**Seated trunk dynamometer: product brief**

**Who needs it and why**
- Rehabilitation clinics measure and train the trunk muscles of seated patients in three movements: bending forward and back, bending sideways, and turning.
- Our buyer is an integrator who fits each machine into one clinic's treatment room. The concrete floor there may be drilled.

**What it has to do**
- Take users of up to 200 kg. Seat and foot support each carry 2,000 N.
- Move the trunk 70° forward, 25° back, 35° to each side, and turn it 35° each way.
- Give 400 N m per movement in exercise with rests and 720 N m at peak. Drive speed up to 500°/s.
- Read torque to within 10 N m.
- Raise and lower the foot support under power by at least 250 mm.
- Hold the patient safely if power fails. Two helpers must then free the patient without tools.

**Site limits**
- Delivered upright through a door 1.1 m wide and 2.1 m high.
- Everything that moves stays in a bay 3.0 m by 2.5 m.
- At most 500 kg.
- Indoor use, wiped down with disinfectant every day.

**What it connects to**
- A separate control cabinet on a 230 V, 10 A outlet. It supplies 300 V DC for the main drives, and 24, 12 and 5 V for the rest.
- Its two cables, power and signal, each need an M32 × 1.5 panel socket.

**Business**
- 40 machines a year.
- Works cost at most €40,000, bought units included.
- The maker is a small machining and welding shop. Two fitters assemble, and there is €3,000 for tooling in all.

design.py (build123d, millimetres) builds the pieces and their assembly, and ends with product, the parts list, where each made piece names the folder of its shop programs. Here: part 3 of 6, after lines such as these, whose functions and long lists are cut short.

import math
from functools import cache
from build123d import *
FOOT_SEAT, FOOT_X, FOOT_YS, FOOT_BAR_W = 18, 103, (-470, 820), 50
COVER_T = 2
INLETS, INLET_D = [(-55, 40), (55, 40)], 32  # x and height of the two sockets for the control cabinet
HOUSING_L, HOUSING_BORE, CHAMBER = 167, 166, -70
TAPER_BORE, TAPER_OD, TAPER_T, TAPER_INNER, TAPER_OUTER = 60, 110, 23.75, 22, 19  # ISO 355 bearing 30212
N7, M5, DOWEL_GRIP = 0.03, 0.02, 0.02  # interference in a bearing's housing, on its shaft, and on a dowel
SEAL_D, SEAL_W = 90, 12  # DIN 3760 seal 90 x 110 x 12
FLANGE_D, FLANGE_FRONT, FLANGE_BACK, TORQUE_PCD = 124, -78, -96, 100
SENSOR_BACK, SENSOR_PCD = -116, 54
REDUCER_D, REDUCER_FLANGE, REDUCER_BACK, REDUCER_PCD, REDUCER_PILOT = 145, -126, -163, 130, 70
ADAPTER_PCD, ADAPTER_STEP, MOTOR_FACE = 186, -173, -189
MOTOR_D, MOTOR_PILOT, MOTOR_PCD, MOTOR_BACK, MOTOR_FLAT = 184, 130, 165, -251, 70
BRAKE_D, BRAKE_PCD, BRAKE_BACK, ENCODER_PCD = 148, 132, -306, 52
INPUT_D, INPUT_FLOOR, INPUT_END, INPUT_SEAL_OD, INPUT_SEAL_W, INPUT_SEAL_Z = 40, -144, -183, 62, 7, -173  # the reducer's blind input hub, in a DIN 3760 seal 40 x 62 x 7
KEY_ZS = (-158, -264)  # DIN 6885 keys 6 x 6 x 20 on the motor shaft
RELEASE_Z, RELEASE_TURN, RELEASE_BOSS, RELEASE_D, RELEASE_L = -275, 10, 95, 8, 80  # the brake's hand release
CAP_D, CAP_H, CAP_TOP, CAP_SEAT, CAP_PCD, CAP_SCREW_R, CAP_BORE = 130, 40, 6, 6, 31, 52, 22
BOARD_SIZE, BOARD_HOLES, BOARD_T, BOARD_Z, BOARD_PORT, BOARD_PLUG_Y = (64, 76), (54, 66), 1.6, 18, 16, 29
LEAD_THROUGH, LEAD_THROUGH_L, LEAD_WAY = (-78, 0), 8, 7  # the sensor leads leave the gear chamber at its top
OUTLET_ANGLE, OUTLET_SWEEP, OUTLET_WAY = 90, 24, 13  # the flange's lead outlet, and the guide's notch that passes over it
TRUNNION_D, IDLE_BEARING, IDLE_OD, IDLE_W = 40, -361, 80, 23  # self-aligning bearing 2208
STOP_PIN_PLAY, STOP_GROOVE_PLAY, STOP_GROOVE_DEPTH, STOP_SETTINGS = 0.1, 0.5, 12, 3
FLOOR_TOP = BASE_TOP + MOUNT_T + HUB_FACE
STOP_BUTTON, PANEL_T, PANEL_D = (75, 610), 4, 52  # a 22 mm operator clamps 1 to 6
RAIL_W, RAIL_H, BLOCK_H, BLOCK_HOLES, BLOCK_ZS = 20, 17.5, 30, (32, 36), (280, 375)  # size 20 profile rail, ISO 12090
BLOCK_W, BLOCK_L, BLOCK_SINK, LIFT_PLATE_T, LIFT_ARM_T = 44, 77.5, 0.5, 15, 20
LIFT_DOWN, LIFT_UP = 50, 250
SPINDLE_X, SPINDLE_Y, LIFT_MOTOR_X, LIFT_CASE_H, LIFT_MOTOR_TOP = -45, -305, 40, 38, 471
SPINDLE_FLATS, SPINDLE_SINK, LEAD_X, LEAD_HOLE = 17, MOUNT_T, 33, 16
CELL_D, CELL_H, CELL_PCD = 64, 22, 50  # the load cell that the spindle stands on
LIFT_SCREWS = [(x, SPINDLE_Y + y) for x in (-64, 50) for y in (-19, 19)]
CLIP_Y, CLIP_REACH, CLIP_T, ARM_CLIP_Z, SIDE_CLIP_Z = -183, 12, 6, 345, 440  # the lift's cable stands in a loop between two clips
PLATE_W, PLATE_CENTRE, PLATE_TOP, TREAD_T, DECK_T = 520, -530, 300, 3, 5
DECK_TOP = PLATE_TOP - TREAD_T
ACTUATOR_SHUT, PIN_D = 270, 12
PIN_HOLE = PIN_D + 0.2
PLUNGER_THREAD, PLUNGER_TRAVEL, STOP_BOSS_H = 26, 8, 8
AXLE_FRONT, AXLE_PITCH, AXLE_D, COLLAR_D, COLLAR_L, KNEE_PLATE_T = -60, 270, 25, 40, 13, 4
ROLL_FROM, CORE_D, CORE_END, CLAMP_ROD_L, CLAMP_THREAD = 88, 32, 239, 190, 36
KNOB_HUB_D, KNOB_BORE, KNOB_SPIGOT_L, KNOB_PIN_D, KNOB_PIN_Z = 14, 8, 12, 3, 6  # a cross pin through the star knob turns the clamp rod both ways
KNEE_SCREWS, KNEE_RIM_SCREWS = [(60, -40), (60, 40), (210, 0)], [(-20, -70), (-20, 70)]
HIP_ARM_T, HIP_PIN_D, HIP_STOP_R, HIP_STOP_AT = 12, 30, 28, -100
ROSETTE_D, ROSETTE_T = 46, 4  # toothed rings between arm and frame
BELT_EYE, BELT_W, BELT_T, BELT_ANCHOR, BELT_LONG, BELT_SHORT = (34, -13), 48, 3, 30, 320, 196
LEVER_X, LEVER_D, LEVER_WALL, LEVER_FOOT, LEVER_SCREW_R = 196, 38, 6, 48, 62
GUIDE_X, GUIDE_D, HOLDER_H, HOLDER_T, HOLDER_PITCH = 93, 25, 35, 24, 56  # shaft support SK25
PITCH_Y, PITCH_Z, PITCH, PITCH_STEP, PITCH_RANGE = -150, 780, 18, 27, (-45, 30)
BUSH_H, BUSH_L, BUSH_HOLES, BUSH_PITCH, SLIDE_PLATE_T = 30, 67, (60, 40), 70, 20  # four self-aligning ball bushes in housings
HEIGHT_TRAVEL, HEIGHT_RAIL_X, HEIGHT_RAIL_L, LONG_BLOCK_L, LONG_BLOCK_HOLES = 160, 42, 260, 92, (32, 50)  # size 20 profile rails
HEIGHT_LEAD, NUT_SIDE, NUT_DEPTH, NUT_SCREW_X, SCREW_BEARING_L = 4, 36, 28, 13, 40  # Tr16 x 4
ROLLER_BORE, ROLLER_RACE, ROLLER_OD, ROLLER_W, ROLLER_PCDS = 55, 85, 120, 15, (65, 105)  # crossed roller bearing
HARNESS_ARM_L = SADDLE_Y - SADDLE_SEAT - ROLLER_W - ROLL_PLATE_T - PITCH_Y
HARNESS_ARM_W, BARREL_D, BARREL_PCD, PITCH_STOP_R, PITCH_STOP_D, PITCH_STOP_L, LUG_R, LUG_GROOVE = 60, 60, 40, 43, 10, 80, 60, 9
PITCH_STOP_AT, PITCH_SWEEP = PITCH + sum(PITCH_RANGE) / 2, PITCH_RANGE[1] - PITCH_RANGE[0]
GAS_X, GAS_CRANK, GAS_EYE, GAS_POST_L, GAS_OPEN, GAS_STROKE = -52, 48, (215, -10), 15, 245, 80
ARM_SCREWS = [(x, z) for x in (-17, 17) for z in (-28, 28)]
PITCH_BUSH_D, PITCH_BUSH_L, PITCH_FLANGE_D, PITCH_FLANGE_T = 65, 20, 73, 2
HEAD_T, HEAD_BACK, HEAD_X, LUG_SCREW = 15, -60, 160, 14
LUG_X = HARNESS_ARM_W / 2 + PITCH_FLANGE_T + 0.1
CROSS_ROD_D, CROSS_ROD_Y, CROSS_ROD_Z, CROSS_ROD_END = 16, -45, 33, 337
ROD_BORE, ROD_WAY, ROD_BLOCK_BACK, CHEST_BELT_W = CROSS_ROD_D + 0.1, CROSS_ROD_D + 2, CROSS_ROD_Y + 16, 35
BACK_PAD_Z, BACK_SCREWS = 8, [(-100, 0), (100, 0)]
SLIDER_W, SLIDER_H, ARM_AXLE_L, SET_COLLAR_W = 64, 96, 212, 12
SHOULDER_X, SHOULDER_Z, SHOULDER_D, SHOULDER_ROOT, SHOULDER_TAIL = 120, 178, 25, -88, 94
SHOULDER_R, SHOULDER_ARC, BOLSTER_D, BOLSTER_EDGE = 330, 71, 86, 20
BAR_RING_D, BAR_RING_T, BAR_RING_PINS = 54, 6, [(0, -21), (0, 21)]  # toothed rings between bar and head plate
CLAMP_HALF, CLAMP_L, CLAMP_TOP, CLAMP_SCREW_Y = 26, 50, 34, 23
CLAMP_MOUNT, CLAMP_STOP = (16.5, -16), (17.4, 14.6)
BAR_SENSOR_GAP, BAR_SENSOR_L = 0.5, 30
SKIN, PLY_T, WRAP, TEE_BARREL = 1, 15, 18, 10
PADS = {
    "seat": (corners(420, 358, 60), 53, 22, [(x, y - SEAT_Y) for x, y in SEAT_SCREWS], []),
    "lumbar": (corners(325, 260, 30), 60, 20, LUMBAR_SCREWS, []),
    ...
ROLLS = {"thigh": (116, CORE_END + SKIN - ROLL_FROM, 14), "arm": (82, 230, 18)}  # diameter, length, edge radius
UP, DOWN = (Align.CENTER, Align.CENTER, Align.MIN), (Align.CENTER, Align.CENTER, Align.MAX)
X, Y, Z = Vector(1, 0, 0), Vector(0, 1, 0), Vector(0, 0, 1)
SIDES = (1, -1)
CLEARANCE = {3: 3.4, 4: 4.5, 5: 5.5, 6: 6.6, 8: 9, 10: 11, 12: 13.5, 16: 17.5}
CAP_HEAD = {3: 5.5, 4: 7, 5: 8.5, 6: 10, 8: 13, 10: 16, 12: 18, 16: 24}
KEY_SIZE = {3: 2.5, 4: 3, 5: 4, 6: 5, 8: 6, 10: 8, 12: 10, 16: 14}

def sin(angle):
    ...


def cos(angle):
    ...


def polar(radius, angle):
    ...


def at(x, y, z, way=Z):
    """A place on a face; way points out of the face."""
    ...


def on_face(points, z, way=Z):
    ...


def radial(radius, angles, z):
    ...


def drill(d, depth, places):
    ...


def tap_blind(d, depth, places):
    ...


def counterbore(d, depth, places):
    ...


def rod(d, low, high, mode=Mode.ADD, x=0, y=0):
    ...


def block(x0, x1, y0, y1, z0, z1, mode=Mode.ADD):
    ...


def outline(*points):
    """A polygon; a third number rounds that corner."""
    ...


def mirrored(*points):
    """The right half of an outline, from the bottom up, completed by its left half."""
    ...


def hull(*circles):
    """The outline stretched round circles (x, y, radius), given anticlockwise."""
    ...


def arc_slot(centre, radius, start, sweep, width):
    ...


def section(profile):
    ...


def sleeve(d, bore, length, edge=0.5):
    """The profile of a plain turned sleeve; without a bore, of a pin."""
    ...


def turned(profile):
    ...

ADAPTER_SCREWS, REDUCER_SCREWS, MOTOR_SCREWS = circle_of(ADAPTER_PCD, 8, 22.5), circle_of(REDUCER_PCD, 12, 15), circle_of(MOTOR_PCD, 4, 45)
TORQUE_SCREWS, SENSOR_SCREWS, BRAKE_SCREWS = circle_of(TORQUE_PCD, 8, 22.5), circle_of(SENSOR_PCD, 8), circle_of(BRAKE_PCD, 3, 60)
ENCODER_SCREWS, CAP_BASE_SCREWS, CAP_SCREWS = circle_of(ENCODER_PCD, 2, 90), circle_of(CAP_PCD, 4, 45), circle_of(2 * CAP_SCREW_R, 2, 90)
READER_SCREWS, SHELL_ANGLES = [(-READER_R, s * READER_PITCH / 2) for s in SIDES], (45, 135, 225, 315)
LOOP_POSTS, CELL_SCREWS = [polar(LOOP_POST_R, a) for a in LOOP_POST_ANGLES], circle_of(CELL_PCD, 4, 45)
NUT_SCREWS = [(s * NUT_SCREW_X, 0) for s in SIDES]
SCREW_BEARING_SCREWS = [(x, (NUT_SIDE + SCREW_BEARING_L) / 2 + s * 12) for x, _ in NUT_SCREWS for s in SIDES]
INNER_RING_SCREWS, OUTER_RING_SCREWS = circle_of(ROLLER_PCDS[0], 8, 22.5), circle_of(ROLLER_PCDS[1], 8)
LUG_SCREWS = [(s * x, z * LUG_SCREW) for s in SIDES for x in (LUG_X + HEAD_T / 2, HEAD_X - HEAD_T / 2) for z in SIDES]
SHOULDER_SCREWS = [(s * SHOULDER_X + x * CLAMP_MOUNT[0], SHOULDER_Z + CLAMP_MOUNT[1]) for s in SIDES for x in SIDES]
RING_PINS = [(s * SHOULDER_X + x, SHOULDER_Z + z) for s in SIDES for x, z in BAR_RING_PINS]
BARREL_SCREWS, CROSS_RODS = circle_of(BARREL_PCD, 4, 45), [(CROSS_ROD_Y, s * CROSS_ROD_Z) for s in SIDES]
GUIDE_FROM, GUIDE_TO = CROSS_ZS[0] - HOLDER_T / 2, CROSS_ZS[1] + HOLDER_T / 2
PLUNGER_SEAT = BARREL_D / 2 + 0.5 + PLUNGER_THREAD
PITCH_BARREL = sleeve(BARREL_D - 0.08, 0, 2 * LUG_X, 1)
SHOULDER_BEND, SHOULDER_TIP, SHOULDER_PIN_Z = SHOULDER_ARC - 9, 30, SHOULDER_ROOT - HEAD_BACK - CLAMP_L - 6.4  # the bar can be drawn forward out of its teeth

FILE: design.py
def make_harness_arm():
    nose, width = PITCH_BUSH_D / 2 + 12, HARNESS_ARM_W
    with BuildPart() as arm:
        with BuildSketch():
            add(outline((-nose, -nose, nose - 1), (HARNESS_ARM_L, -nose), (HARNESS_ARM_L, nose), (26, nose, 12), (16, PLUNGER_SEAT, 2), (-13, PLUNGER_SEAT, 2), (-13, nose - 3, 8), (-nose, 26, 36)))
            Circle(PITCH_BUSH_D / 2, mode=Mode.SUBTRACT)
            with Locations(((HARNESS_ARM_L + 24) / 2, 0)):
                RectangleRounded(HARNESS_ARM_L - 104, 2 * nose - 28, 14, mode=Mode.SUBTRACT)
        extrude(amount=width / 2, both=True)
        tap_blind(10, 24, [at(HARNESS_ARM_L, z, x, X) for x, z in ARM_SCREWS])
        drill(16, PLUNGER_SEAT, [at(0, PLUNGER_SEAT, 0, Y)])  # M16 x 1.5
        drill(PITCH_STOP_D - DOWEL_GRIP, width, [at(*polar(PITCH_STOP_R, PITCH_STOP_AT), width / 2)])
        tap_blind(8, 15, [at(*GAS_EYE, -width / 2, -Z)])
    return arm.part


def make_pitch_barrel():
    with BuildPart() as barrel:
        revolve(section(PITCH_BARREL), Axis.Z)
        tap_blind(8, 17, on_face(BARREL_SCREWS, 2 * LUG_X) + on_face(BARREL_SCREWS, 0, -Z))
        drill(8.1, 9, radial(BARREL_D / 2, [90 - PITCH + k * PITCH_STEP for k in (-1, 0, 1)], LUG_X))
    return barrel.part


def make_head_plate():
    low, high, side = BACK_PAD_Z - 56, BACK_PAD_Z + 54, CLAMP_HALF + 2
    with BuildPart() as plate:
        with BuildSketch():
            add(mirrored((HEAD_X + 2.5, low, 8), (HEAD_X + 2.5, high, 12), (SHOULDER_X + side, high + 14), (SHOULDER_X + side, SHOULDER_Z + CLAMP_TOP, 16), (SHOULDER_X - side, SHOULDER_Z + CLAMP_TOP, 16), (SHOULDER_X - side, high, 20)))
        extrude(amount=HEAD_T)
        drill(SHOULDER_D + 0.3, HEAD_T, on_face([(s * SHOULDER_X, SHOULDER_Z) for s in SIDES], HEAD_T))
        drill(6 - DOWEL_GRIP, HEAD_T, on_face(RING_PINS, HEAD_T))
        counterbore(8, HEAD_T, on_face(LUG_SCREWS + SHOULDER_SCREWS, HEAD_T))
        drill(CLEARANCE[8], HEAD_T, on_face([(x, BACK_PAD_Z + z) for x, z in BACK_SCREWS], HEAD_T))
    return plate.part


PITCH_GROOVE = ((0, 0), PITCH_STOP_R, -PITCH_SWEEP / 2, PITCH_SWEEP, PITCH_STOP_D + 0.3)


def make_head_lug():  # alike above and below, so that it serves left and right; its groove faces the arm, which covers it
    with BuildPart() as lug:
        with BuildSketch():
            add(outline((HEAD_BACK, -SLIDER_H / 2), (LUG_R, -LUG_R - 12, LUG_R - 10), (LUG_R, LUG_R + 12, LUG_R - 10), (HEAD_BACK, SLIDER_H / 2)))
        extrude(amount=HEAD_T)
        extrude(arc_slot(*PITCH_GROOVE), LUG_GROOVE, dir=Z, mode=Mode.SUBTRACT)
        drill(ROD_WAY, HEAD_T, on_face(CROSS_RODS, HEAD_T))  # the rods pass freely, and bear in the rod blocks alone
        drill(CLEARANCE[8], HEAD_T, on_face(BARREL_SCREWS, HEAD_T))
        drill(8, HEAD_T, on_face([(0, s * GAS_CRANK) for s in SIDES], HEAD_T))
        tap_blind(8, 17, [at(HEAD_BACK, s * LUG_SCREW, HEAD_T / 2, -X) for s in SIDES])
    return lug.part


def make_rod_block():
    with BuildPart() as holder:
        with BuildSketch():
            add(outline((HEAD_BACK, -SLIDER_H / 2), (ROD_BLOCK_BACK, -SLIDER_H / 2, 10), (ROD_BLOCK_BACK, SLIDER_H / 2, 10), (HEAD_BACK, SLIDER_H / 2)))
        extrude(amount=HEAD_T)
        drill(ROD_BORE, HEAD_T, on_face(CROSS_RODS, HEAD_T))
        tap_blind(8, 16, [at(ROD_BLOCK_BACK, 0, HEAD_T / 2, X)])  # for the chest belt
        tap_blind(8, 17, [at(HEAD_BACK, s * LUG_SCREW, HEAD_T / 2, -X) for s in SIDES])
    return holder.part


def make_cross_rod():
    with BuildPart() as bar:
        rod(CROSS_ROD_D, -CROSS_ROD_END, CROSS_ROD_END)
        tap_blind(8, 17, [at(0, 0, s * CROSS_ROD_END, Z * s) for s in SIDES])
    return bar.part


SLIDER_T = 2 * (CROSS_ROD_Y - HEAD_BACK)
SLIDER_TOP, SLIDER_UNDER = SLIDER_H / 2 - 2, SLIDER_H / 2 + 8


def make_slider():
    with BuildPart() as slider:
        with BuildSketch():
            add(mirrored((SLIDER_T / 2, -SLIDER_UNDER, 3), (SLIDER_T / 2, SLIDER_TOP, 12)))
        extrude(amount=SLIDER_W / 2, both=True)
        drill(ROD_BORE, SLIDER_W, on_face([(0, s * CROSS_ROD_Z) for s in SIDES], SLIDER_W / 2))
        drill(10, SLIDER_UNDER - CROSS_ROD_Z, [at(0, -SLIDER_UNDER, 0, -Y)])
        drill(CLEARANCE[10], SLIDER_T, [at(SLIDER_T / 2, 0, 0, X)])
    return slider.part


def make_arm_axle():
    with BuildPart() as axle:
        rod(AXLE_D, 0, ARM_AXLE_L)
        tap_blind(10, 23, [at(0, 0, 0, -Z)])
    return axle.part


CLAMP_SLIT, CLAMP_BORE = 2, SHOULDER_D + 0.03  # the bar is bright drawn, h9

def make_shoulder_clamp():
    with BuildPart() as clamp:
        block(-CLAMP_HALF, CLAMP_HALF, -CLAMP_HALF, CLAMP_TOP, 0, CLAMP_L)
        drill(CLAMP_BORE, CLAMP_L, [at(0, 0, CLAMP_L)])
        block(-CLAMP_SLIT / 2, CLAMP_SLIT / 2, 0, CLAMP_TOP, 0, CLAMP_L, Mode.SUBTRACT)
        drill(CLEARANCE[10], CLAMP_HALF, [at(CLAMP_HALF, CLAMP_SCREW_Y, CLAMP_L / 2, X)])
        drill(10, CLAMP_HALF, [at(-CLAMP_HALF, CLAMP_SCREW_Y, CLAMP_L / 2, -X)])
        drill(8, CLAMP_HALF, [at(0, -CLAMP_HALF, CLAMP_L / 2, -Y)])  # M8 x 1, for the sensor
        for z, way in ((CLAMP_L, Z), (0, -Z)):  # alike at both ends, so that it serves left and right
            tap_blind(8, 18, on_face([(s * CLAMP_MOUNT[0], CLAMP_MOUNT[1]) for s in SIDES], z, way))
            tap_blind(6, 12, [at(-CLAMP_STOP[0], CLAMP_STOP[1], z, way), at(*CLAMP_STOP, z, way)])
    return clamp.part


def shoulder_rod():
    with BuildPart() as bar:
        with BuildLine(Plane.XZ) as path:
            Line((0, -SHOULDER_TAIL), (0, 0))
            arc = CenterArc((SHOULDER_R, 0), SHOULDER_R, 180, -SHOULDER_BEND)
            PolarLine(arc @ 1, SHOULDER_TIP, 90 - SHOULDER_BEND)
        with BuildSketch(Plane.XY.offset(-SHOULDER_TAIL)):
            Circle(SHOULDER_D / 2)
        sweep(path=path.wire())
    return bar.part


def make_shoulder_bar():
    with BuildPart() as bar:
        add(shoulder_rod())
        drill(6.1, SHOULDER_D, radial(SHOULDER_D / 2, [0], SHOULDER_PIN_Z))
    return bar.part


# ---------------------------------------------------------------- upholstery
def pad_outline(name, inset):
    return hull(*[(x, y, r - inset) for x, y, r in PADS[name][0]])


def pad_body(name, inset, low):
    """The pad's shape, inset all round, from the height low up."""
    _, thickness, edge, _, _ = PADS[name]
    with BuildPart() as body:
        with BuildSketch(Plane.XY.offset(low)):
            add(pad_outline(name, inset))
        extrude(amount=thickness - inset - low)
        fillet(body.edges().group_by(Axis.Z)[-1], edge - inset)
    return body.part


def pad_board(name):
    nuts, holes = PADS[name][3:]
    with BuildPart() as board:
        extrude(pad_outline(name, SKIN + WRAP + 0.5), SKIN)  # the cover is stapled in the rebate round it
        with BuildSketch(Plane.XY.offset(SKIN)):
            add(pad_outline(name, SKIN))
        extrude(amount=PLY_T - SKIN)
        if nuts:
            drill(TEE_BARREL, PLY_T, on_face(nuts, PLY_T))
        if holes:
            drill(CORE_D + 1, PLY_T, on_face(holes, PLY_T))
            drill(3.5, PLY_T, on_face(KNEE_SCREWS + KNEE_RIM_SCREWS, PLY_T))
    return board.part


def pad_foam(name):
    thickness, holes = PADS[name][1], PADS[name][4]
    with BuildPart() as foam:
        add(pad_body(name, SKIN, PLY_T))
        if holes:
            drill(CORE_D + 1, thickness, on_face(holes, thickness))
    return foam.part


def pad_cover(name):
    thickness, holes = PADS[name][1], PADS[name][4]
    with BuildPart() as cover:
        add(pad_body(name, 0, 0))
        add(pad_body(name, SKIN, SKIN), mode=Mode.SUBTRACT)
        extrude(pad_outline(name, SKIN + WRAP), SKIN, mode=Mode.SUBTRACT)
        if holes:
            drill(CORE_D + 1, SKIN, on_face(holes, thickness))
    return cover.part


def roll_body(name, inset):
    d, length, edge = ROLLS[name]
    with BuildPart() as body:
        rod(d - 2 * inset, inset, length - inset)
        fillet(body.edges().filter_by(GeomType.CIRCLE), edge - inset)
    return body.part


ROLL_MOUTH = 38


def make_thigh_roll_foam():
    with BuildPart() as foam:
        add(roll_body("thigh", SKIN))
        rod(CORE_D, 0, ROLLS["thigh"][1], Mode.SUBTRACT)
    return foam.part


def make_arm_roll_foam():
    with BuildPart() as foam:
        add(roll_body("arm", SKIN))
        rod(AXLE_D, 0, ARM_AXLE_L - 2, Mode.SUBTRACT)
    return foam.part


def roll_cover(name, open_to):
    with BuildPart() as cover:
        add(roll_body(name, 0))
        add(roll_body(name, SKIN), mode=Mode.SUBTRACT)
        rod(ROLL_MOUTH, 0, open_to, Mode.SUBTRACT)
    return cover.part


def make_thigh_roll_cover():
    return roll_cover("thigh", ROLLS["thigh"][1])


def make_arm_roll_cover():
    return roll_cover("arm", SKIN)


def bolster_body(inset):
    turn, axis = math.degrees(inset / SHOULDER_R), Axis((SHOULDER_R, 0, 0), Y)
    with BuildPart() as body:
        with BuildSketch(Plane((SHOULDER_R * (1 - cos(turn)), 0, SHOULDER_R * sin(turn)), x_dir=Y, z_dir=(sin(turn), 0, cos(turn)))):
            Circle(BOLSTER_D / 2 - inset)
        revolve(axis=axis, revolution_arc=SHOULDER_ARC - 2 * turn)
        fillet([e for f in body.faces().filter_by(GeomType.PLANE) for e in f.edges()], BOLSTER_EDGE - inset)
    return body.part


def make_bolster_foam():
    with BuildPart() as foam:
        add(bolster_body(SKIN))
        add(shoulder_rod(), mode=Mode.SUBTRACT)
    return foam.part


def make_bolster_cover():
    with BuildPart() as cover:
        add(bolster_body(0))
        add(bolster_body(SKIN), mode=Mode.SUBTRACT)
        rod(ROLL_MOUTH, -1, 3 * SKIN, Mode.SUBTRACT)
    return cover.part


def make_seat_board():
    return pad_board("seat")


def make_seat_foam():
    return pad_foam("seat")


def make_seat_cover():
    return pad_cover("seat")


def make_lumbar_pad_board():
    return pad_board("lumbar")


def make_lumbar_pad_foam():
    return pad_foam("lumbar")


def make_lumbar_pad_cover():
    return pad_cover("lumbar")


def make_back_pad_board():
    return pad_board("back")


def make_back_pad_foam():
    return pad_foam("back")


def make_back_pad_cover():
    return pad_cover("back")


def make_hip_pad_board():
    return pad_board("hip")


def make_hip_pad_foam():
    return pad_foam("hip")


def make_hip_pad_cover():
    return pad_cover("hip")


def make_knee_pad_board():
    return pad_board("knee")


def make_knee_pad_foam():
    return pad_foam("knee")


def make_knee_pad_cover():
    return pad_cover("knee")


# ---------------------------------------------------------------- standard parts and bought units
def hexagon(across, low, high, mode=Mode.ADD):
    with BuildSketch(Plane.XY.offset(low)) as sketch:
        RegularPolygon(across / 2, 6, major_radius=False)
    extrude(sketch.sketch, high - low, mode=mode)


@cache
def cap_screw(d, length):  # ISO 4762
    with BuildPart() as screw:
        revolve(section([(0, -length), (d / 2, -length, 0.6 * min(d / 5, 1)), (d / 2, 0), (CAP_HEAD[d] / 2, 0), (CAP_HEAD[d] / 2, d, 0.08 * d), (0, d)]), Axis.Z)
        hexagon(KEY_SIZE[d], 0.45 * d, d, Mode.SUBTRACT)
    return screw.part


@cache
def button_screw(d, length):  # ISO 7380
    r, h = {4: 3.8, 5: 4.75, 6: 5.25, 8: 7}[d], 0.55 * d
    with BuildPart() as screw:
        revolve(section([(0, -length), (d / 2, -length, 0.5), (d / 2, 0), (r, 0), (r, 0.15 * h), (0.88 * r, 0.45 * h), (0.66 * r, 0.8 * h), (0.42 * r, h), (0, h)]), Axis.Z)
        hexagon(0.625 * d, 0.4 * h, h, Mode.SUBTRACT)
    return screw.part


@cache
def sunk_screw(d, length):  # ISO 10642
    with BuildPart() as screw:
        revolve(section([(0, -length), (d / 2, -length, 0.1 * d), (d / 2, -0.62 * d), (1.12 * d, 0), (0, 0)]), Axis.Z)
        hexagon(0.625 * d, -0.44 * d, 0, Mode.SUBTRACT)
    return screw.part


def make_wood_screw():
    return turned([(0, -16), (0.2, -16), (2.5, -10), (2.5, -2.5), (5, 0), (0, 0)])


def dowel(d, length):  # ISO 2338 and ISO 8734
    return turned(sleeve(d, 0, length, 0.1 * d))


def make_lock_nut():  # ISO 7040, M12
    with BuildPart() as nut:
        hexagon(18, 0, 10.8)
        rod(16.9, 10.8, 14.4)
        rod(12, 0, 14.4, Mode.SUBTRACT)
    return nut.part


def make_clip():  # DIN 6799, 10
    with BuildPart() as clip:
        rod(20, 0, 1.2)
        rod(10, 0, 1.2, Mode.SUBTRACT)
        block(0, 11, -4.2, 4.2, 0, 1.2, Mode.SUBTRACT)
    return clip.part


def clevis_pin(grip):  # grooved for a DIN 6799 clip of 10
    r, groove = PIN_D / 2, grip + 0.6
    return turned([(0, -3), (9, -3, 0.5), (9, 0), (r, 0), (r, groove), (5, groove), (5, groove + 1.25), (r, groove + 1.25), (r, grip + 5, 1), (0, grip + 5)])


def make_guide_rod():
    return turned(sleeve(GUIDE_D, 0, GUIDE_TO - GUIDE_FROM, 1))


def make_lock_washer():  # DIN 6798 A, M6
    return turned([(3.2, 0), (5.5, 0), (5.5, 0.7), (3.2, 0.7)])


def make_earth_lug():
    with BuildPart() as lug:
        extrude(hull((0, 0, 5.5), (-14, 0, 3)), 1)
        block(-20, -10, -3, 3, 0, 6)
        drill(6.4, 1, [at(0, 0, 1)])
    return lug.part


def parallel_key(width, height, length):  # DIN 6885 A, standing along z with its underside on x = 0
    with BuildPart() as key:
        with BuildSketch(Plane.YZ):
            SlotOverall(length, width, rotation=90)
        extrude(amount=height)
    return key.part


def make_tee_nut():
    return turned([(4, 1.5), (11, 1.5), (11, 0), (TEE_BARREL / 2 + 0.03, 0), (TEE_BARREL / 2 + 0.03, -13.5), (4, -13.5)])


def make_levelling_foot():
    with BuildPart() as foot:
        revolve(section([(0, 0), (22, 0, 1), (22, 12, 3), (8, 12), (8, 56, 1.2), (0, 56)]), Axis.Z)
        hexagon(24, 12, FOOT_SEAT)
    return foot.part


def make_grommet():
    return turned([(16, -3), (24, -3, 1), (24, 0), (20, 0), (20, COVER_T), (24, COVER_T), (24, COVER_T + 3, 1), (16, COVER_T + 3)])


def make_cable_clip():
    """Its screw stands on the origin; the cable runs along y."""
    with BuildPart() as clip:
        with BuildSketch(Plane.XZ):
            add(outline((-6, 0), (CLIP_REACH, 0), (CLIP_REACH, CLIP_T), (-6, CLIP_T)))
            with Locations((CLIP_REACH, CLIP_T)):
                Circle(CLIP_T - 0.5)
                Circle(3.5, mode=Mode.SUBTRACT)
        extrude(amount=6, both=True)
        drill(5, CLIP_T, [at(0, 0, CLIP_T)])
    return clip.part


def make_lead_grommet():  # pushed up into the deck
    r = LEAD_HOLE / 2 + 0.3
    return turned([(3.5, -3), (r + 2, -3, 0.7), (r + 2, 0), (r, 0), (r, DECK_T - 0.5, 0.7), (3.5, DECK_T - 0.5)])


def make_inlet_socket():
    with BuildPart() as socket:
        revolve(section([(0, -14), (INLET_D / 2, -14, 1), (INLET_D / 2, 0), (19, 0), (19, 3, 0.5), (17, 3), (17, 18, 1), (14.5, 18), (14.5, 8), (0, 8)]), Axis.Z)
    return socket.part


def make_inlet_nut():
    with BuildPart() as nut:
        hexagon(36, 0, 5)
        rod(INLET_D, 0, 5, Mode.SUBTRACT)
    return nut.part


def make_drive_socket():
    """An angled socket that can be turned, with its plug; the cable leaves along +x. Its body is screwed in first, and the wired insert then clips into it."""
    with BuildPart() as socket:
        revolve(section([(0, -7), (10, -7, 1), (10, 0), (13, 0), (13, 33, 4), (0, 33)]), Axis.Z)
        with Locations(at(0, 0, 19, X)):
            Cylinder(11, 24, align=UP)
        with Locations(at(22, 0, 19, X)):
            Cylinder(12.5, 20, align=UP)
    return socket.part


def make_taper_outer():
    return turned([(46.2, 0), (TAPER_OD / 2, 0, 1.5), (TAPER_OD / 2, TAPER_OUTER), (51.2, TAPER_OUTER)])


def make_taper_inner():
    """The inner ring with its rollers and cage as one envelope."""
    low = TAPER_T - TAPER_INNER
    return turned([(TAPER_BORE / 2, low), (36, low), (36, low + 2), (47.1, low + 2), (51.15, TAPER_OUTER), (41, TAPER_T - 2.5), (41, TAPER_T), (TAPER_BORE / 2, TAPER_T, 2)])


def make_seal():
    inner, outer = SEAL_D / 2, TAPER_OD / 2
    return turned([(outer, 0, 0.7), (outer, -SEAL_W, 0.7), (outer - 2.5, -SEAL_W), (outer - 2.5, -3), (inner + 3.5, -3), (inner + 3.5, -11), (inner + 2.5, -11), (inner, -8.6), (inner + 2.4, -3), (inner + 2.4, 0)])


def make_input_seal():
    """Its lip faces the gears."""
    inner, outer, back = INPUT_D / 2, INPUT_SEAL_OD / 2, -INPUT_SEAL_W
    return turned([(outer, 0, 0.5), (outer, back, 0.5), (inner + 1.8, back), (inner + 1.8, back + 2), (inner, -2), (inner + 1.8, -0.5), (inner + 3, -0.5), (inner + 3, back + 2), (outer - 2, back + 2), (outer - 2, 0)])


def make_grease_plug():  # DIN 906, drawn without its taper
    with BuildPart() as plug:
        revolve(section([(0, -8), (5, -8, 0.6), (5, 0, 0.4), (0, 0)]), Axis.Z)
        hexagon(5, -4, 0, Mode.SUBTRACT)
    return plug.part


def make_lead_through():
    with BuildPart() as bushing:
        revolve(section([(0, -LEAD_THROUGH_L), (6, -LEAD_THROUGH_L, 0.9), (6, 0), (7.5, 0), (7.5, 2), (0, 2)]), Axis.Z)
        hexagon(12, 2, 8)
    return bushing.part


def make_loop_tie():
    """Closed round a post and the flat lead."""
    r = 3.5 / cos(30)
    with BuildPart() as tie:
        extrude(hull((0, 0, r + 0.8), (-1, 0, r + 0.8)), 1.25, both=True)
        extrude(hull((0, 0, r), (-1, 0, r)), 1.25, both=True, mode=Mode.SUBTRACT)
    return tie.part


def stop_pin(d, length):
    """The magnet in its knob lies on z = 0."""
    r, waist, knob = (d - STOP_PIN_PLAY) / 2, d / 2, d / 2 + 3
    return turned([(0, -length), (r, -length, 1), (r, 0), (knob, 0), (knob, 4), (waist, 7), (waist, 10), (knob, 13), (knob, 16, 1), (0, 16)])


def make_idle_inner():
    return turned([(TRUNNION_D / 2, 0, 1), (26, 0), (26, 1), (32.4, 1), (32.4, IDLE_W - 1), (26, IDLE_W - 1), (26, IDLE_W), (TRUNNION_D / 2, IDLE_W, 1)])


def make_idle_outer():
    return turned([(32.45, 0), (IDLE_OD / 2, 0, 1), (IDLE_OD / 2, IDLE_W, 1), (32.45, IDLE_W)])


def make_torque_sensor():
    with BuildPart() as sensor:
        revolve(section([(10, FLANGE_BACK + 2.5), (37.98, FLANGE_BACK + 2.5, 0.5), (37.98, FLANGE_BACK), (FLANGE_D / 2, FLANGE_BACK, 1), (FLANGE_D / 2, SENSOR_BACK + 1, 1), (40, SENSOR_BACK + 1), (40, SENSOR_BACK),
                         (14.98, SENSOR_BACK), (14.98, SENSOR_BACK - 2, 0.5), (10, SENSOR_BACK - 2)]), Axis.Z)
        drill(10, 19, on_face(TORQUE_SCREWS, FLANGE_BACK))
        counterbore(12, 23, on_face(SENSOR_SCREWS, FLANGE_BACK + 2.5))
        with Locations(*radial(FLANGE_D / 2 - 1, [OUTLET_ANGLE], (FLANGE_BACK + SENSOR_BACK) / 2)):
            Cylinder(4, 7, align=UP)  # lead outlet
    return sensor.part


def make_encoder_ring():
    return turned([(FLANGE_D / 2 + 0.03, FLANGE_FRONT - 1), (71, FLANGE_FRONT - 1), (71, FLANGE_FRONT - 6), (FLANGE_D / 2 + 0.03, FLANGE_FRONT - 6)])


def make_encoder_reader():
    with BuildPart() as reader:
        block(-79, -62, -16, 16, CHAMBER - 8.5, CHAMBER)
        counterbore(3, 8.5, on_face(READER_SCREWS, CHAMBER - 8.5, -Z))
    return reader.part


REDUCER_SPLIT, REDUCER_FLOAT = REDUCER_BACK + 23, 0.5  # between its input and its output, which has no bearing of its own and floats, so that the torque flange carries torque alone
MOTOR_SHAFT_D, BRAKE_SHAFT_D = 22, 20


def make_reducer_case():
    with BuildPart() as case:
        revolve(section([(42 + REDUCER_FLOAT, SENSOR_BACK - 3), (56, SENSOR_BACK - 3, 1), (56, REDUCER_FLANGE), (REDUCER_D / 2, REDUCER_FLANGE, 1), (REDUCER_D / 2, REDUCER_BACK, 1), (REDUCER_PILOT / 2 - 0.02, REDUCER_BACK),
                         (REDUCER_PILOT / 2 - 0.02, REDUCER_BACK - 4, 0.5), (INPUT_D / 2 + 0.05, REDUCER_BACK - 4), (INPUT_D / 2 + 0.05, INPUT_FLOOR - 0.05),
                         (24.05, INPUT_FLOOR - 0.05), (24.05, REDUCER_SPLIT), (42 + REDUCER_FLOAT, REDUCER_SPLIT)]), Axis.Z)
        drill(CLEARANCE[8], REDUCER_FLANGE - REDUCER_BACK, on_face(REDUCER_SCREWS, REDUCER_FLANGE))
    return case.part


def make_reducer_output():
    with BuildPart() as output:
        revolve(section([(0, SENSOR_BACK - 3), (15, SENSOR_BACK - 3), (15, SENSOR_BACK), (42, SENSOR_BACK, 0.5), (42, REDUCER_SPLIT + REDUCER_FLOAT), (0, REDUCER_SPLIT + REDUCER_FLOAT)]), Axis.Z)
        drill(12, 21, on_face(SENSOR_SCREWS, SENSOR_BACK))
    return output.part


def make_reducer_input():
    with BuildPart() as eccentric:
        revolve(section([(0, REDUCER_SPLIT), (24, REDUCER_SPLIT), (24, INPUT_FLOOR), (INPUT_D / 2, INPUT_FLOOR), (INPUT_D / 2, INPUT_END, 1.5),
                         (MOTOR_SHAFT_D / 2, INPUT_END, 0.5), (MOTOR_SHAFT_D / 2, INPUT_FLOOR), (0, INPUT_FLOOR)]), Axis.Z)
        block(0, MOTOR_SHAFT_D / 2 + 2.8, -3, 3, INPUT_END, INPUT_FLOOR, Mode.SUBTRACT)
    return eccentric.part


ARMATURE_Z, MOTOR_FLANGE = (MOTOR_FACE + MOTOR_BACK) / 2, 12


def make_motor_stator():
    with BuildPart() as stator:
        revolve(section([(12.55, MOTOR_FACE + 3), (MOTOR_PILOT / 2 - 0.02, MOTOR_FACE + 3, 0.5), (MOTOR_PILOT / 2 - 0.02, MOTOR_FACE), (MOTOR_D / 2, MOTOR_FACE, 1), (MOTOR_D / 2, MOTOR_BACK, 3), (12.55, MOTOR_BACK),
                         (12.55, ARMATURE_Z - 4), (67, ARMATURE_Z - 4), (67, ARMATURE_Z + 4), (12.55, ARMATURE_Z + 4)]), Axis.Z)
        block(MOTOR_FLAT, MOTOR_D, -MOTOR_D, MOTOR_D, MOTOR_BACK, MOTOR_FACE, Mode.SUBTRACT)  # terminal side
        drill(21, MOTOR_FACE - MOTOR_BACK - MOTOR_FLANGE, on_face(MOTOR_SCREWS, MOTOR_BACK, -Z))
        drill(CLEARANCE[10], MOTOR_FLANGE, on_face(MOTOR_SCREWS, MOTOR_FACE))
        drill(6, 14, on_face(BRAKE_SCREWS, MOTOR_BACK, -Z))
    return stator.part


def make_motor_rotor():
    with BuildPart() as rotor:
        revolve(section([(0, INPUT_FLOOR - 1), (MOTOR_SHAFT_D / 2, INPUT_FLOOR - 1, 0.7), (MOTOR_SHAFT_D / 2, MOTOR_FACE + 3), (12.5, MOTOR_FACE + 3), (12.5, ARMATURE_Z + 3.5), (66, ARMATURE_Z + 3.5), (66, ARMATURE_Z - 3.5),
                         (12.5, ARMATURE_Z - 3.5), (12.5, MOTOR_BACK), (BRAKE_SHAFT_D / 2, MOTOR_BACK), (BRAKE_SHAFT_D / 2, MOTOR_BACK - 27, 0.7), (4, MOTOR_BACK - 27), (4, BRAKE_BACK - 9, 0.5), (0, BRAKE_BACK - 9)]), Axis.Z)
        with Locations(*KEY_PLACES):
            add(parallel_key(5.98, 6, 20), mode=Mode.SUBTRACT)  # P9
    return rotor.part


KEY_PLACES = [Pos(d / 2 - 3.5, 0, z) for d, z in zip((MOTOR_SHAFT_D, BRAKE_SHAFT_D), KEY_ZS)]


def make_brake_body():
    with BuildPart() as body:
        revolve(section([(21.5, MOTOR_BACK - 10.05), (BRAKE_D / 2, MOTOR_BACK - 10.05), (BRAKE_D / 2, BRAKE_BACK, 1.5), (14, BRAKE_BACK), (14, MOTOR_BACK - 30), (21.5, MOTOR_BACK - 30)]), Axis.Z)
        for x, y in BRAKE_SCREWS:
            rod(11, MOTOR_BACK - 11, MOTOR_BACK, x=x, y=y)
        drill(6.4, MOTOR_BACK - BRAKE_BACK, on_face(BRAKE_SCREWS, MOTOR_BACK))
        drill(3, 8, on_face(ENCODER_SCREWS, BRAKE_BACK, -Z))
        drill(8.06, 10, radial(BRAKE_D / 2, (90, 270), RELEASE_Z))
    return body.part


def make_release_yoke():
    """It turns about y, and its pins then draw the armature off the disc."""
    inner = BRAKE_D / 2 + 0.5
    with BuildPart() as yoke:
        with BuildSketch():
            add(hull((-9, 0, inner + 4), (7, 0, inner + 4)))
            add(hull((-9, 0, inner), (7, 0, inner)), mode=Mode.SUBTRACT)
        extrude(amount=7, both=True)
        split(bisect_by=Plane.YZ.offset(-8))
        with Locations(*radial(inner - 10, (90, 270), 0)):
            Cylinder(4, 12, align=UP)
        block(inner + 8, RELEASE_BOSS, -6, 6, -6, 6)
        drill(6, 11, [at(RELEASE_BOSS, 0, 0, X)])
    return yoke.part


def make_release_handle():
    with BuildPart() as handle:
        revolve(section([(0, -9), (3, -9, 0.6), (3, 0), (RELEASE_D / 2, 0), (RELEASE_D / 2, RELEASE_L), (0, RELEASE_L)]), Axis.Z)
        with Locations((0, 0, RELEASE_L)):
            Sphere(12.5)
    return handle.part


def make_brake_disc():
    with BuildPart() as disc:
        revolve(section([(BRAKE_SHAFT_D / 2, MOTOR_BACK), (59.5, MOTOR_BACK), (59.5, MOTOR_BACK - 10), (21, MOTOR_BACK - 10), (21, MOTOR_BACK - 25), (BRAKE_SHAFT_D / 2, MOTOR_BACK - 25)]), Axis.Z)
        block(0, BRAKE_SHAFT_D / 2 + 2.8, -3, 3, MOTOR_BACK - 25, MOTOR_BACK, Mode.SUBTRACT)
    return disc.part


def make_motor_encoder():
    with BuildPart() as encoder:
        revolve(section([(4.1, BRAKE_BACK), (31, BRAKE_BACK), (31, BRAKE_BACK - 3), (21, BRAKE_BACK - 3), (21, BRAKE_BACK - 9, 1), (4.1, BRAKE_BACK - 9), (4.1, BRAKE_BACK - 7.05), (17.5, BRAKE_BACK - 7.05), (17.5, BRAKE_BACK - 1.95), (4.1, BRAKE_BACK - 1.95)]), Axis.Z)
        drill(CLEARANCE[3], 3, on_face(ENCODER_SCREWS, BRAKE_BACK))
    return encoder.part


def make_code_disc():
    return turned([(4.02, BRAKE_BACK - 2), (17, BRAKE_BACK - 2), (17, BRAKE_BACK - 7), (4.02, BRAKE_BACK - 7)])


def make_board_spacer():
    return turned(sleeve(6, 3.2, BOARD_Z - CAP_SEAT - 4, 0.2))


def rail_section(play):
    w, waist, h = RAIL_W / 2 + play, 7.3 + play, RAIL_H + play
    return mirrored((w, -play), (w, 7.9), (waist, 10.2), (waist, 11.9), (w, 14), (w, h - 1), (w - 1, h))


def profile_rail(length, holes):
    """Along z, its underside on y = 0."""
    with BuildPart() as rail:
        extrude(rail_section(0), length / 2, both=True)
        drill(6, RAIL_H, [at(0, RAIL_H, z, Y) for z in holes])
        drill(9.5, 8.5, [at(0, RAIL_H, z, Y) for z in holes])
    return rail.part


RAIL_BLOCK_HOLES, LONG_BLOCK_TAPS = ([at(x * across / 2, BLOCK_H, z * along / 2, Y) for x in SIDES for z in SIDES] for across, along in (BLOCK_HOLES, LONG_BLOCK_HOLES))


def rail_block(length, taps):
    with BuildPart() as carriage:
        block(-BLOCK_W / 2, BLOCK_W / 2, 4.6, BLOCK_H, 13.5 - length / 2, length / 2 - 13.5)
        block(-21.3, 21.3, 4.6, BLOCK_H - 1.3, -length / 2, length / 2)
        extrude(rail_section(0.04), length, both=True, mode=Mode.SUBTRACT)
        drill(5, 6, taps)
    return carriage.part


SCREW_BEARING_TOP = NUT_SIDE / 2 + SCREW_BEARING_L
NUT_TAPS, SCREW_BEARING_TAPS = [at(x, -BLOCK_H / 2, z, -Y) for x, z in NUT_SCREWS], [at(x, BLOCK_H / 2, z, Y) for x, z in SCREW_BEARING_SCREWS]


def make_height_screw():
    """Along z, with its end collar and its knob."""
    end, neck, top = -NUT_SIDE / 2 - HEIGHT_TRAVEL, NUT_SIDE / 2, SCREW_BEARING_TOP
    return turned([(0, end - 8), (12, end - 8, 1), (12, end), (8, end), (8, neck), (6, neck), (6, top), (10, top), (10, top + 18), (25, top + 18, 2), (25, top + 38, 4), (0, top + 38)])


def make_height_nut():
    with BuildPart() as nut:
        block(-NUT_SIDE / 2, NUT_SIDE / 2, -BLOCK_H / 2, NUT_DEPTH - BLOCK_H / 2, -NUT_SIDE / 2, NUT_SIDE / 2)
        drill(16.1, NUT_SIDE, [at(0, 0, NUT_SIDE / 2)])
        drill(6, 14, NUT_TAPS)
    return nut.part


def make_height_bearing():
    with BuildPart() as bearing:
        block(-NUT_SIDE / 2, NUT_SIDE / 2, BLOCK_H / 2 - NUT_DEPTH, BLOCK_H / 2, NUT_SIDE / 2, SCREW_BEARING_TOP)
        drill(12.06, SCREW_BEARING_L, [at(0, 0, SCREW_BEARING_TOP)])
        drill(6, 14, SCREW_BEARING_TAPS)
    return bearing.part


def roller_race(play):
    r = ROLLER_RACE / 2 + play
    return [(r, 0), (r, 4), (r - 3.5, ROLLER_W / 2), (r, ROLLER_W - 4), (r, ROLLER_W)]


def make_roller_inner():
    with BuildPart() as ring:
        revolve(section([(ROLLER_BORE / 2, ROLLER_W, 0.6), (ROLLER_BORE / 2, 0, 0.6), *roller_race(-0.02)]), Axis.Z)
        drill(CLEARANCE[5], ROLLER_W, on_face(INNER_RING_SCREWS, ROLLER_W))
        drill(9, 5.5, on_face(INNER_RING_SCREWS, ROLLER_W))
    return ring.part


def make_roller_outer():
    """The outer ring with the rollers as one envelope."""
    with BuildPart() as ring:
        revolve(section([(ROLLER_OD / 2, ROLLER_W, 0.6), (ROLLER_OD / 2, 0, 0.6), *roller_race(0.02)]), Axis.Z)
        drill(5, ROLLER_W, on_face(OUTER_RING_SCREWS, ROLLER_W))
    return ring.part


GAS_TUBE_END = GAS_OPEN - GAS_STROKE - 20


def gas_spring_eye(way):
    """Its pin lies along x, and its shank along z."""
    with BuildPart() as eye:
        with Locations(at(0, 0, 0, X)):
            Cylinder(9, 8)
        block(-4, 4, -6, 6, 0, way * 18)
        drill(10.1, 8, [at(4, 0, 0, X)])
    return eye.part


def make_gas_spring_tube():
    with BuildPart() as tube:
        add(gas_spring_eye(1))
        revolve(section([(0, 18), (9.5, 18, 2), (9.5, GAS_TUBE_END, 1.5), (4.03, GAS_TUBE_END), (4.03, 24), (0, 24)]), Axis.Z)
    return tube.part


def make_gas_spring_rod():
    with BuildPart() as ram:
        add(gas_spring_eye(-1))
        rod(7.98, GAS_STROKE + 25 - GAS_OPEN, -17)
    return ram.part


def make_load_cell():
    """Its rim and its hub lie on z = 0."""
    r = CELL_D / 2
    with BuildPart() as cell:
        revolve(section([(5.5, 0), (8, 0), (8, -1), (18, -1), (18, 0), (r, 0, 0.5), (r, -CELL_H, 0.5), (18, -CELL_H), (18, 3 - CELL_H), (10, 3 - CELL_H), (10, -CELL_H), (5.5, -CELL_H)]), Axis.Z)
        counterbore(6, CELL_H, on_face(CELL_SCREWS, -CELL_H, -Z))
    return cell.part


SPINDLE_L = DECK_TOP + LIFT_CASE_H + LIFT_UP - FLOOR_TOP


def make_lift_spindle():
    with BuildPart() as spindle:
        revolve(section([(0, -SPINDLE_SINK), (12, -SPINDLE_SINK, 1), (12, SPINDLE_L), (16, SPINDLE_L), (16, SPINDLE_L + 12, 1), (0, SPINDLE_L + 12)]), Axis.Z)
        for s in SIDES:
            block(s * SPINDLE_FLATS / 2, s * 13, -13, 13, -SPINDLE_SINK, 2, Mode.SUBTRACT)
        drill(10, 24, [at(0, 0, -SPINDLE_SINK, -Z)])
    return spindle.part


def make_lift_drive():
    """The worm gear that turns the nut, with the motor standing on it."""
    motor_x = LIFT_MOTOR_X - SPINDLE_X
    with BuildPart() as drive:
        block(-30, motor_x + 28, -30, 30, 0, LIFT_CASE_H)
        fillet(drive.edges().filter_by(Axis.Z), 6)
        rod(46, LIFT_CASE_H, LIFT_MOTOR_TOP - DECK_TOP, x=motor_x)
        fillet(drive.edges().group_by(Axis.Z)[-1], 3)
        drill(24.1, LIFT_CASE_H, [at(0, 0, LIFT_CASE_H)])
        drill(8, 15, on_face([(x - SPINDLE_X, y - SPINDLE_Y) for x, y in LIFT_SCREWS], 0, -Z))
    return drive.part


def make_actuator_case():
    """Along z from its rear pin, which lies along x; the motor is beside the tube."""
    with BuildPart() as case:
        with BuildSketch(Plane.XY.offset(30)):
            with Locations((23, 0)):
                SlotCenterToCenter(46, 52)
        extrude(amount=45)
        fillet(case.edges().group_by(Axis.Z)[0] + case.edges().group_by(Axis.Z)[-1], 2.5)
        block(-9.7, 9.7, -14, 14, 0, 30)
        with Locations(at(0, 0, 0, X)):
            Cylinder(14, 19.4)
        rod(38, 75, ACTUATOR_SHUT - 22)
        rod(42, 75, 167, x=46)
        drill(PIN_HOLE, 19.4, [at(9.7, 0, 0, X)])
        rod(25.1, 73, ACTUATOR_SHUT, Mode.SUBTRACT)
    return case.part


def make_actuator_rod():
    with BuildPart() as ram:
        revolve(section([(0, 73 - ACTUATOR_SHUT), (12.5, 73 - ACTUATOR_SHUT), (12.5, 12.5, 2), (0, 12.5)]), Axis.Z)
        drill(PIN_HOLE, 25, [at(12.5, 0, 0, X)])
    return ram.part


def make_flanged_bush():
    return turned([(12.53, 1.5), (17.5, 1.5), (17.5, 0), (14.02, 0), (14.02, -20, 0.7), (12.53, -20)])


def make_pitch_bush():
    bore, seat, flange = BARREL_D / 2 + 0.01, PITCH_BUSH_D / 2 + 0.02, PITCH_FLANGE_D / 2
    return turned([(bore, PITCH_FLANGE_T), (flange, PITCH_FLANGE_T), (flange, 0), (seat, 0), (seat, -PITCH_BUSH_L, 1), (bore, -PITCH_BUSH_L)])


def make_plunger_body():
    with BuildPart() as body:
        revolve(section([(0, 0), (8, 0), (8, -PLUNGER_THREAD, 0.9), (0, -PLUNGER_THREAD)]), Axis.Z)
        hexagon(19, 0, 8)
        rod(8.06, -PLUNGER_THREAD, 8, Mode.SUBTRACT)
    return body.part


def make_sensing_plunger_body():
    with BuildPart() as body:
        add(make_plunger_body())
        block(-3, 3, 9, 20, 1, 7)  # the sensor
    return body.part


def make_bar_sensor():
    """Its face lies on z = 0."""
    seat = SHOULDER_D / 2 + BAR_SENSOR_GAP - CLAMP_HALF
    with BuildPart() as sensor:
        rod(8, -BAR_SENSOR_L, 0)
        hexagon(13, seat - 4, seat)
    return sensor.part


def make_ball_lock_pin():
    """Its grip bears on z = 0; the button in the grip's end lets the two balls in."""
    with BuildPart() as pin:
        revolve(section([(0, -SHOULDER_D - 7), (2.98, -SHOULDER_D - 7, 1), (2.98, 0), (5, 0), (5, 22, 0.5), (2.5, 22), (2.5, 26, 0.5), (0, 26)]), Axis.Z)
        with Locations(*[(s * 2.25, 0, -SHOULDER_D - 1) for s in SIDES]):
            Sphere(1.25)
    return pin.part

def make_plunger_pin():
    tip = -PLUNGER_THREAD - PLUNGER_TRAVEL
    with BuildPart() as pin:
        with BuildSketch(Plane.XZ):
            add(outline((0, tip), (4, tip, 0.6), (4, 8), (8, 8), (8, 22, 4), (15.5, 27, 2), (15.5, 37, 6), (0, 37)))
        revolve(axis=Axis.Z)
    return pin.part


@cache
def clamp_lever(stud, seat=9):
    """M10, 92 long; it presses on z = 0 and its handle points along +x."""
    with BuildPart() as lever:
        for x, z, w, h in [(0, 16, 15.5, 12.5), (28, 22, 13.5, 10.5), (60, 34, 16, 11), (92, 40, 17, 10)]:
            with BuildSketch(Plane((x, 0, seat + z), x_dir=Y, z_dir=X)):
                Ellipse(w / 2, h / 2)
        loft()
        revolve(section([(0, -stud), (5, -stud, 1), (5, 0), (9.25, 0, 0.5), (9.25, seat), (12.5, seat), (11, seat + 27, 2), (0, seat + 27)]), Axis.Z)
    return lever.part


def make_star_knob():  # DIN 6336, 40
    with BuildPart() as knob:
        with BuildSketch(Plane.XY.offset(13)):
            Circle(20)
            with PolarLocations(24, 7):
                Circle(7, mode=Mode.SUBTRACT)
            fillet(vertices(), 2)
        extrude(amount=13)
        rod(KNOB_HUB_D, 0, 13)
        drill(KNOB_BORE, 14, [at(0, 0, 0, -Z)])
        drill(KNOB_PIN_D, KNOB_HUB_D, radial(KNOB_HUB_D / 2, [0], KNOB_PIN_Z))
    return knob.part


def shoulder_screw(length):  # M8, with a shoulder of 10
    with BuildPart() as screw:
        revolve(section([(0, -8), (4, -8, 0.6), (4, 0), (5, 0), (5, length), (8, length), (8, length + 6, 0.6), (0, length + 6)]), Axis.Z)
        hexagon(5, length + 2.5, length + 6, Mode.SUBTRACT)
    return screw.part


def make_belt_anchor():
    with BuildPart() as anchor:
        with BuildSketch():
            add(mirrored((BELT_W / 2, -BELT_ANCHOR), (BELT_W / 2, 20, 20)))
        extrude(amount=BELT_T)
        drill(10.4, BELT_T, [at(0, 0, BELT_T)])
    return anchor.part


def webbing(length):
    with BuildPart() as strap:
        block(-BELT_W / 2, BELT_W / 2, -length, -BELT_ANCHOR, 0, BELT_T)
    return strap.part


def make_buckle():
    """Its web bar is sewn to the belt's back at y = 0 to 20."""
    with BuildPart() as buckle:
        with BuildSketch():
            add(mirrored((22, -72, 8), (27, -10, 8), (27, 20, 4)))
        extrude(amount=-18)
        block(-22, 22, -72, -30, -11, -7, Mode.SUBTRACT)
    return buckle.part


def make_buckle_tongue():
    with BuildPart() as tongue:
        with BuildSketch():
            add(mirrored((11, -34, 6), (11, -14, 3), (26, -8, 4), (26, 20, 4)))
            with Locations((0, -23)):
                RectangleRounded(11, 10, 2, mode=Mode.SUBTRACT)
        extrude(amount=-3)
    return tongue.part


def make_chest_belt_reel():
    """Its screw stands on the origin, and the webbing is drawn out along +z."""
    with BuildPart() as reel:
        block(-78, -18, -24, 24, 3, 58)
        fillet(reel.edges().filter_by(Axis.Y).group_by(Axis.Z)[-1].sort_by(Axis.X)[0], 25)
        block(-75, HEAD_T / 2, -CHEST_BELT_W / 2, CHEST_BELT_W / 2, 0, 3)
        drill(CLEARANCE[8], 3, [at(0, 0, 3)])
    return reel.part


def make_chest_belt_tongue():
    with BuildPart() as tongue:
        with BuildSketch(Plane.YZ.offset(-26)):
            add(mirrored((CHEST_BELT_W / 2, 58), (CHEST_BELT_W / 2, 76, 3), (9, 80, 2), (9, 100, 5)))
            with Locations((0, 90)):
                RectangleRounded(9, 9, 2, mode=Mode.SUBTRACT)
        extrude(amount=3)
    return tongue.part


def make_chest_belt_buckle():
    with BuildPart() as buckle:
        block(-80, -20, -22, 22, 3, 23)
        fillet(buckle.edges().filter_by(Axis.Z), 6)
        block(-50, -20, -10, 10, 14, 18, Mode.SUBTRACT)
        block(-75, HEAD_T / 2, -CHEST_BELT_W / 2, CHEST_BELT_W / 2, 0, 3)
        drill(CLEARANCE[8], 3, [at(0, 0, 3)])
    return buckle.part


def make_stop_button():
    with BuildPart() as button:
        revolve(section([(0, 0), (14.75, 0), (14.75, 9, 1), (10, 9), (10, 16), (20, 16), (20, 30, 6), (0, 30)]), Axis.Z)
        rod(22, -15, 0)
        block(-1.4, 1.4, 10, 12.5, -1, 0)  # key
    return button.part


def make_stop_contacts():
    with BuildPart() as contacts:
        block(-15, 15, -20, 20, -PANEL_T - 45, -PANEL_T)
        rod(22, -PANEL_T - 14, -PANEL_T, Mode.SUBTRACT)
    return contacts.part


def make_tube_plug():
    return turned([(0, -14), (LEVER_D / 2 - LEVER_WALL + 0.3, -14, 1.5), (LEVER_D / 2 - LEVER_WALL + 0.3, 0), (LEVER_D / 2, 0), (LEVER_D / 2, 5, 3), (0, 5)])


HOLDER_PINCH = at(19, 53, 0, X)


def make_rod_holder():
    """Its foot lies on y = 0 and the shaft along z."""
    with BuildPart() as holder:
        with BuildSketch():
            add(mirrored((35, 0), (35, 12), (19, 12), (19, 60, 3)))
            with Locations((0, HOLDER_H)):
                Circle(GUIDE_D / 2, mode=Mode.SUBTRACT)
            add(mirrored((1, HOLDER_H), (1, 61)), mode=Mode.SUBTRACT)
        extrude(amount=HOLDER_T / 2, both=True)
        drill(CLEARANCE[6], 12, [at(s * HOLDER_PITCH / 2, 12, 0, Y) for s in SIDES])
        counterbore(6, 19, [HOLDER_PINCH])
        drill(6, 38, [HOLDER_PINCH])
    return holder.part


BUSH_TAPS = [at(x * BUSH_HOLES[0] / 2, -BUSH_H, z * BUSH_HOLES[1] / 2, -Y) for x in SIDES for z in SIDES]


def make_ball_bush():
    with BuildPart() as housing:
        with BuildSketch():
            add(mirrored((39, -BUSH_H), (39, 18), (21, 18), (17, 30)))
            Circle(GUIDE_D / 2 + 0.02, mode=Mode.SUBTRACT)
        extrude(amount=BUSH_L / 2, both=True)
        drill(10, 22, BUSH_TAPS)
        drill(8.4, 2 * BUSH_H, BUSH_TAPS)
    return housing.part


@cache
def standoff(d, length, stud=None):
    with BuildPart() as post:
        hexagon({4: 7, 8: 13}[d], 0, length)
        rod(d, -(stud or 1.5 * d), 0)
        drill(d, min(2 * d, length - 4), [at(0, 0, length)])
    return post.part


def make_balancer():
    """Its back lies on z = 0; the cord leaves the nose along -y."""
    with BuildPart() as balancer:
        extrude(hull((0, 16, 58), (0, -44, 58)), 66)
        fillet(balancer.edges().group_by(Axis.Z)[-1], 14)
        drill(5, 12, on_face([(s * 40, 0) for s in SIDES], 0, -Z))
    return balancer.part


def make_wire_sensor():
    with BuildPart() as sensor:
        Box(52, 46, 56, align=UP)
        fillet(sensor.edges().filter_by(Axis.Z), 10)
        drill(5, 12, on_face([(s * 14, 0) for s in SIDES], 0, -Z))
    return sensor.part


def make_tapping_screw():  # ISO 7049, 4.8 x 16
    return turned([(0, -16), (0.5, -16), (2.4, -12.2), (2.4, 0), (4.55, 0), (4.55, 2.3), (3.05, 4), (0, 4)])


def make_toothed_ring():  # drawn to the middle of its 60 face teeth
    return turned(sleeve(ROSETTE_D, HIP_PIN_D + 0.4, ROSETTE_T))


def make_bar_ring():  # drawn to the middle of its 60 face teeth
    with BuildPart() as ring:
        revolve(section(sleeve(BAR_RING_D, SHOULDER_D + 0.2, BAR_RING_T)), Axis.Z)
        drill(6 - DOWEL_GRIP, BAR_RING_T - 1.5, on_face(BAR_RING_PINS, 0, -Z))
    return ring.part


def make_cable_tie():
    """Closed round the lever's rail and a lead of 4."""
    r = LEVER_D / 2
    with BuildPart() as tie:
        extrude(hull((0, 0, r + 1.3), (r + 2, 0, 3.3)), 2.4, both=True)
        block(-3, 3, r, r + 6, -4, 4)
        extrude(hull((0, 0, r), (r + 2, 0, 2)), 4, both=True, mode=Mode.SUBTRACT)
    return tie.part


def make_set_collar():  # one-piece clamp collar for a 16 shaft, drawn without its slit and screw
    return turned(sleeve(28, CROSS_ROD_D, SET_COLLAR_W))


def make_large_washer():  # ISO 7093, M8
    return turned([(4.2, 0), (12, 0), (12, 2), (4.2, 2)])


# ---------------------------------------------------------------- frames
def front(y, x=0, z=0):
    """For plates that face the front: their X is x, their Y is up, and their thickness runs from y forward."""
    return Location(Plane((x, y, z), x_dir=X, z_dir=-Y))
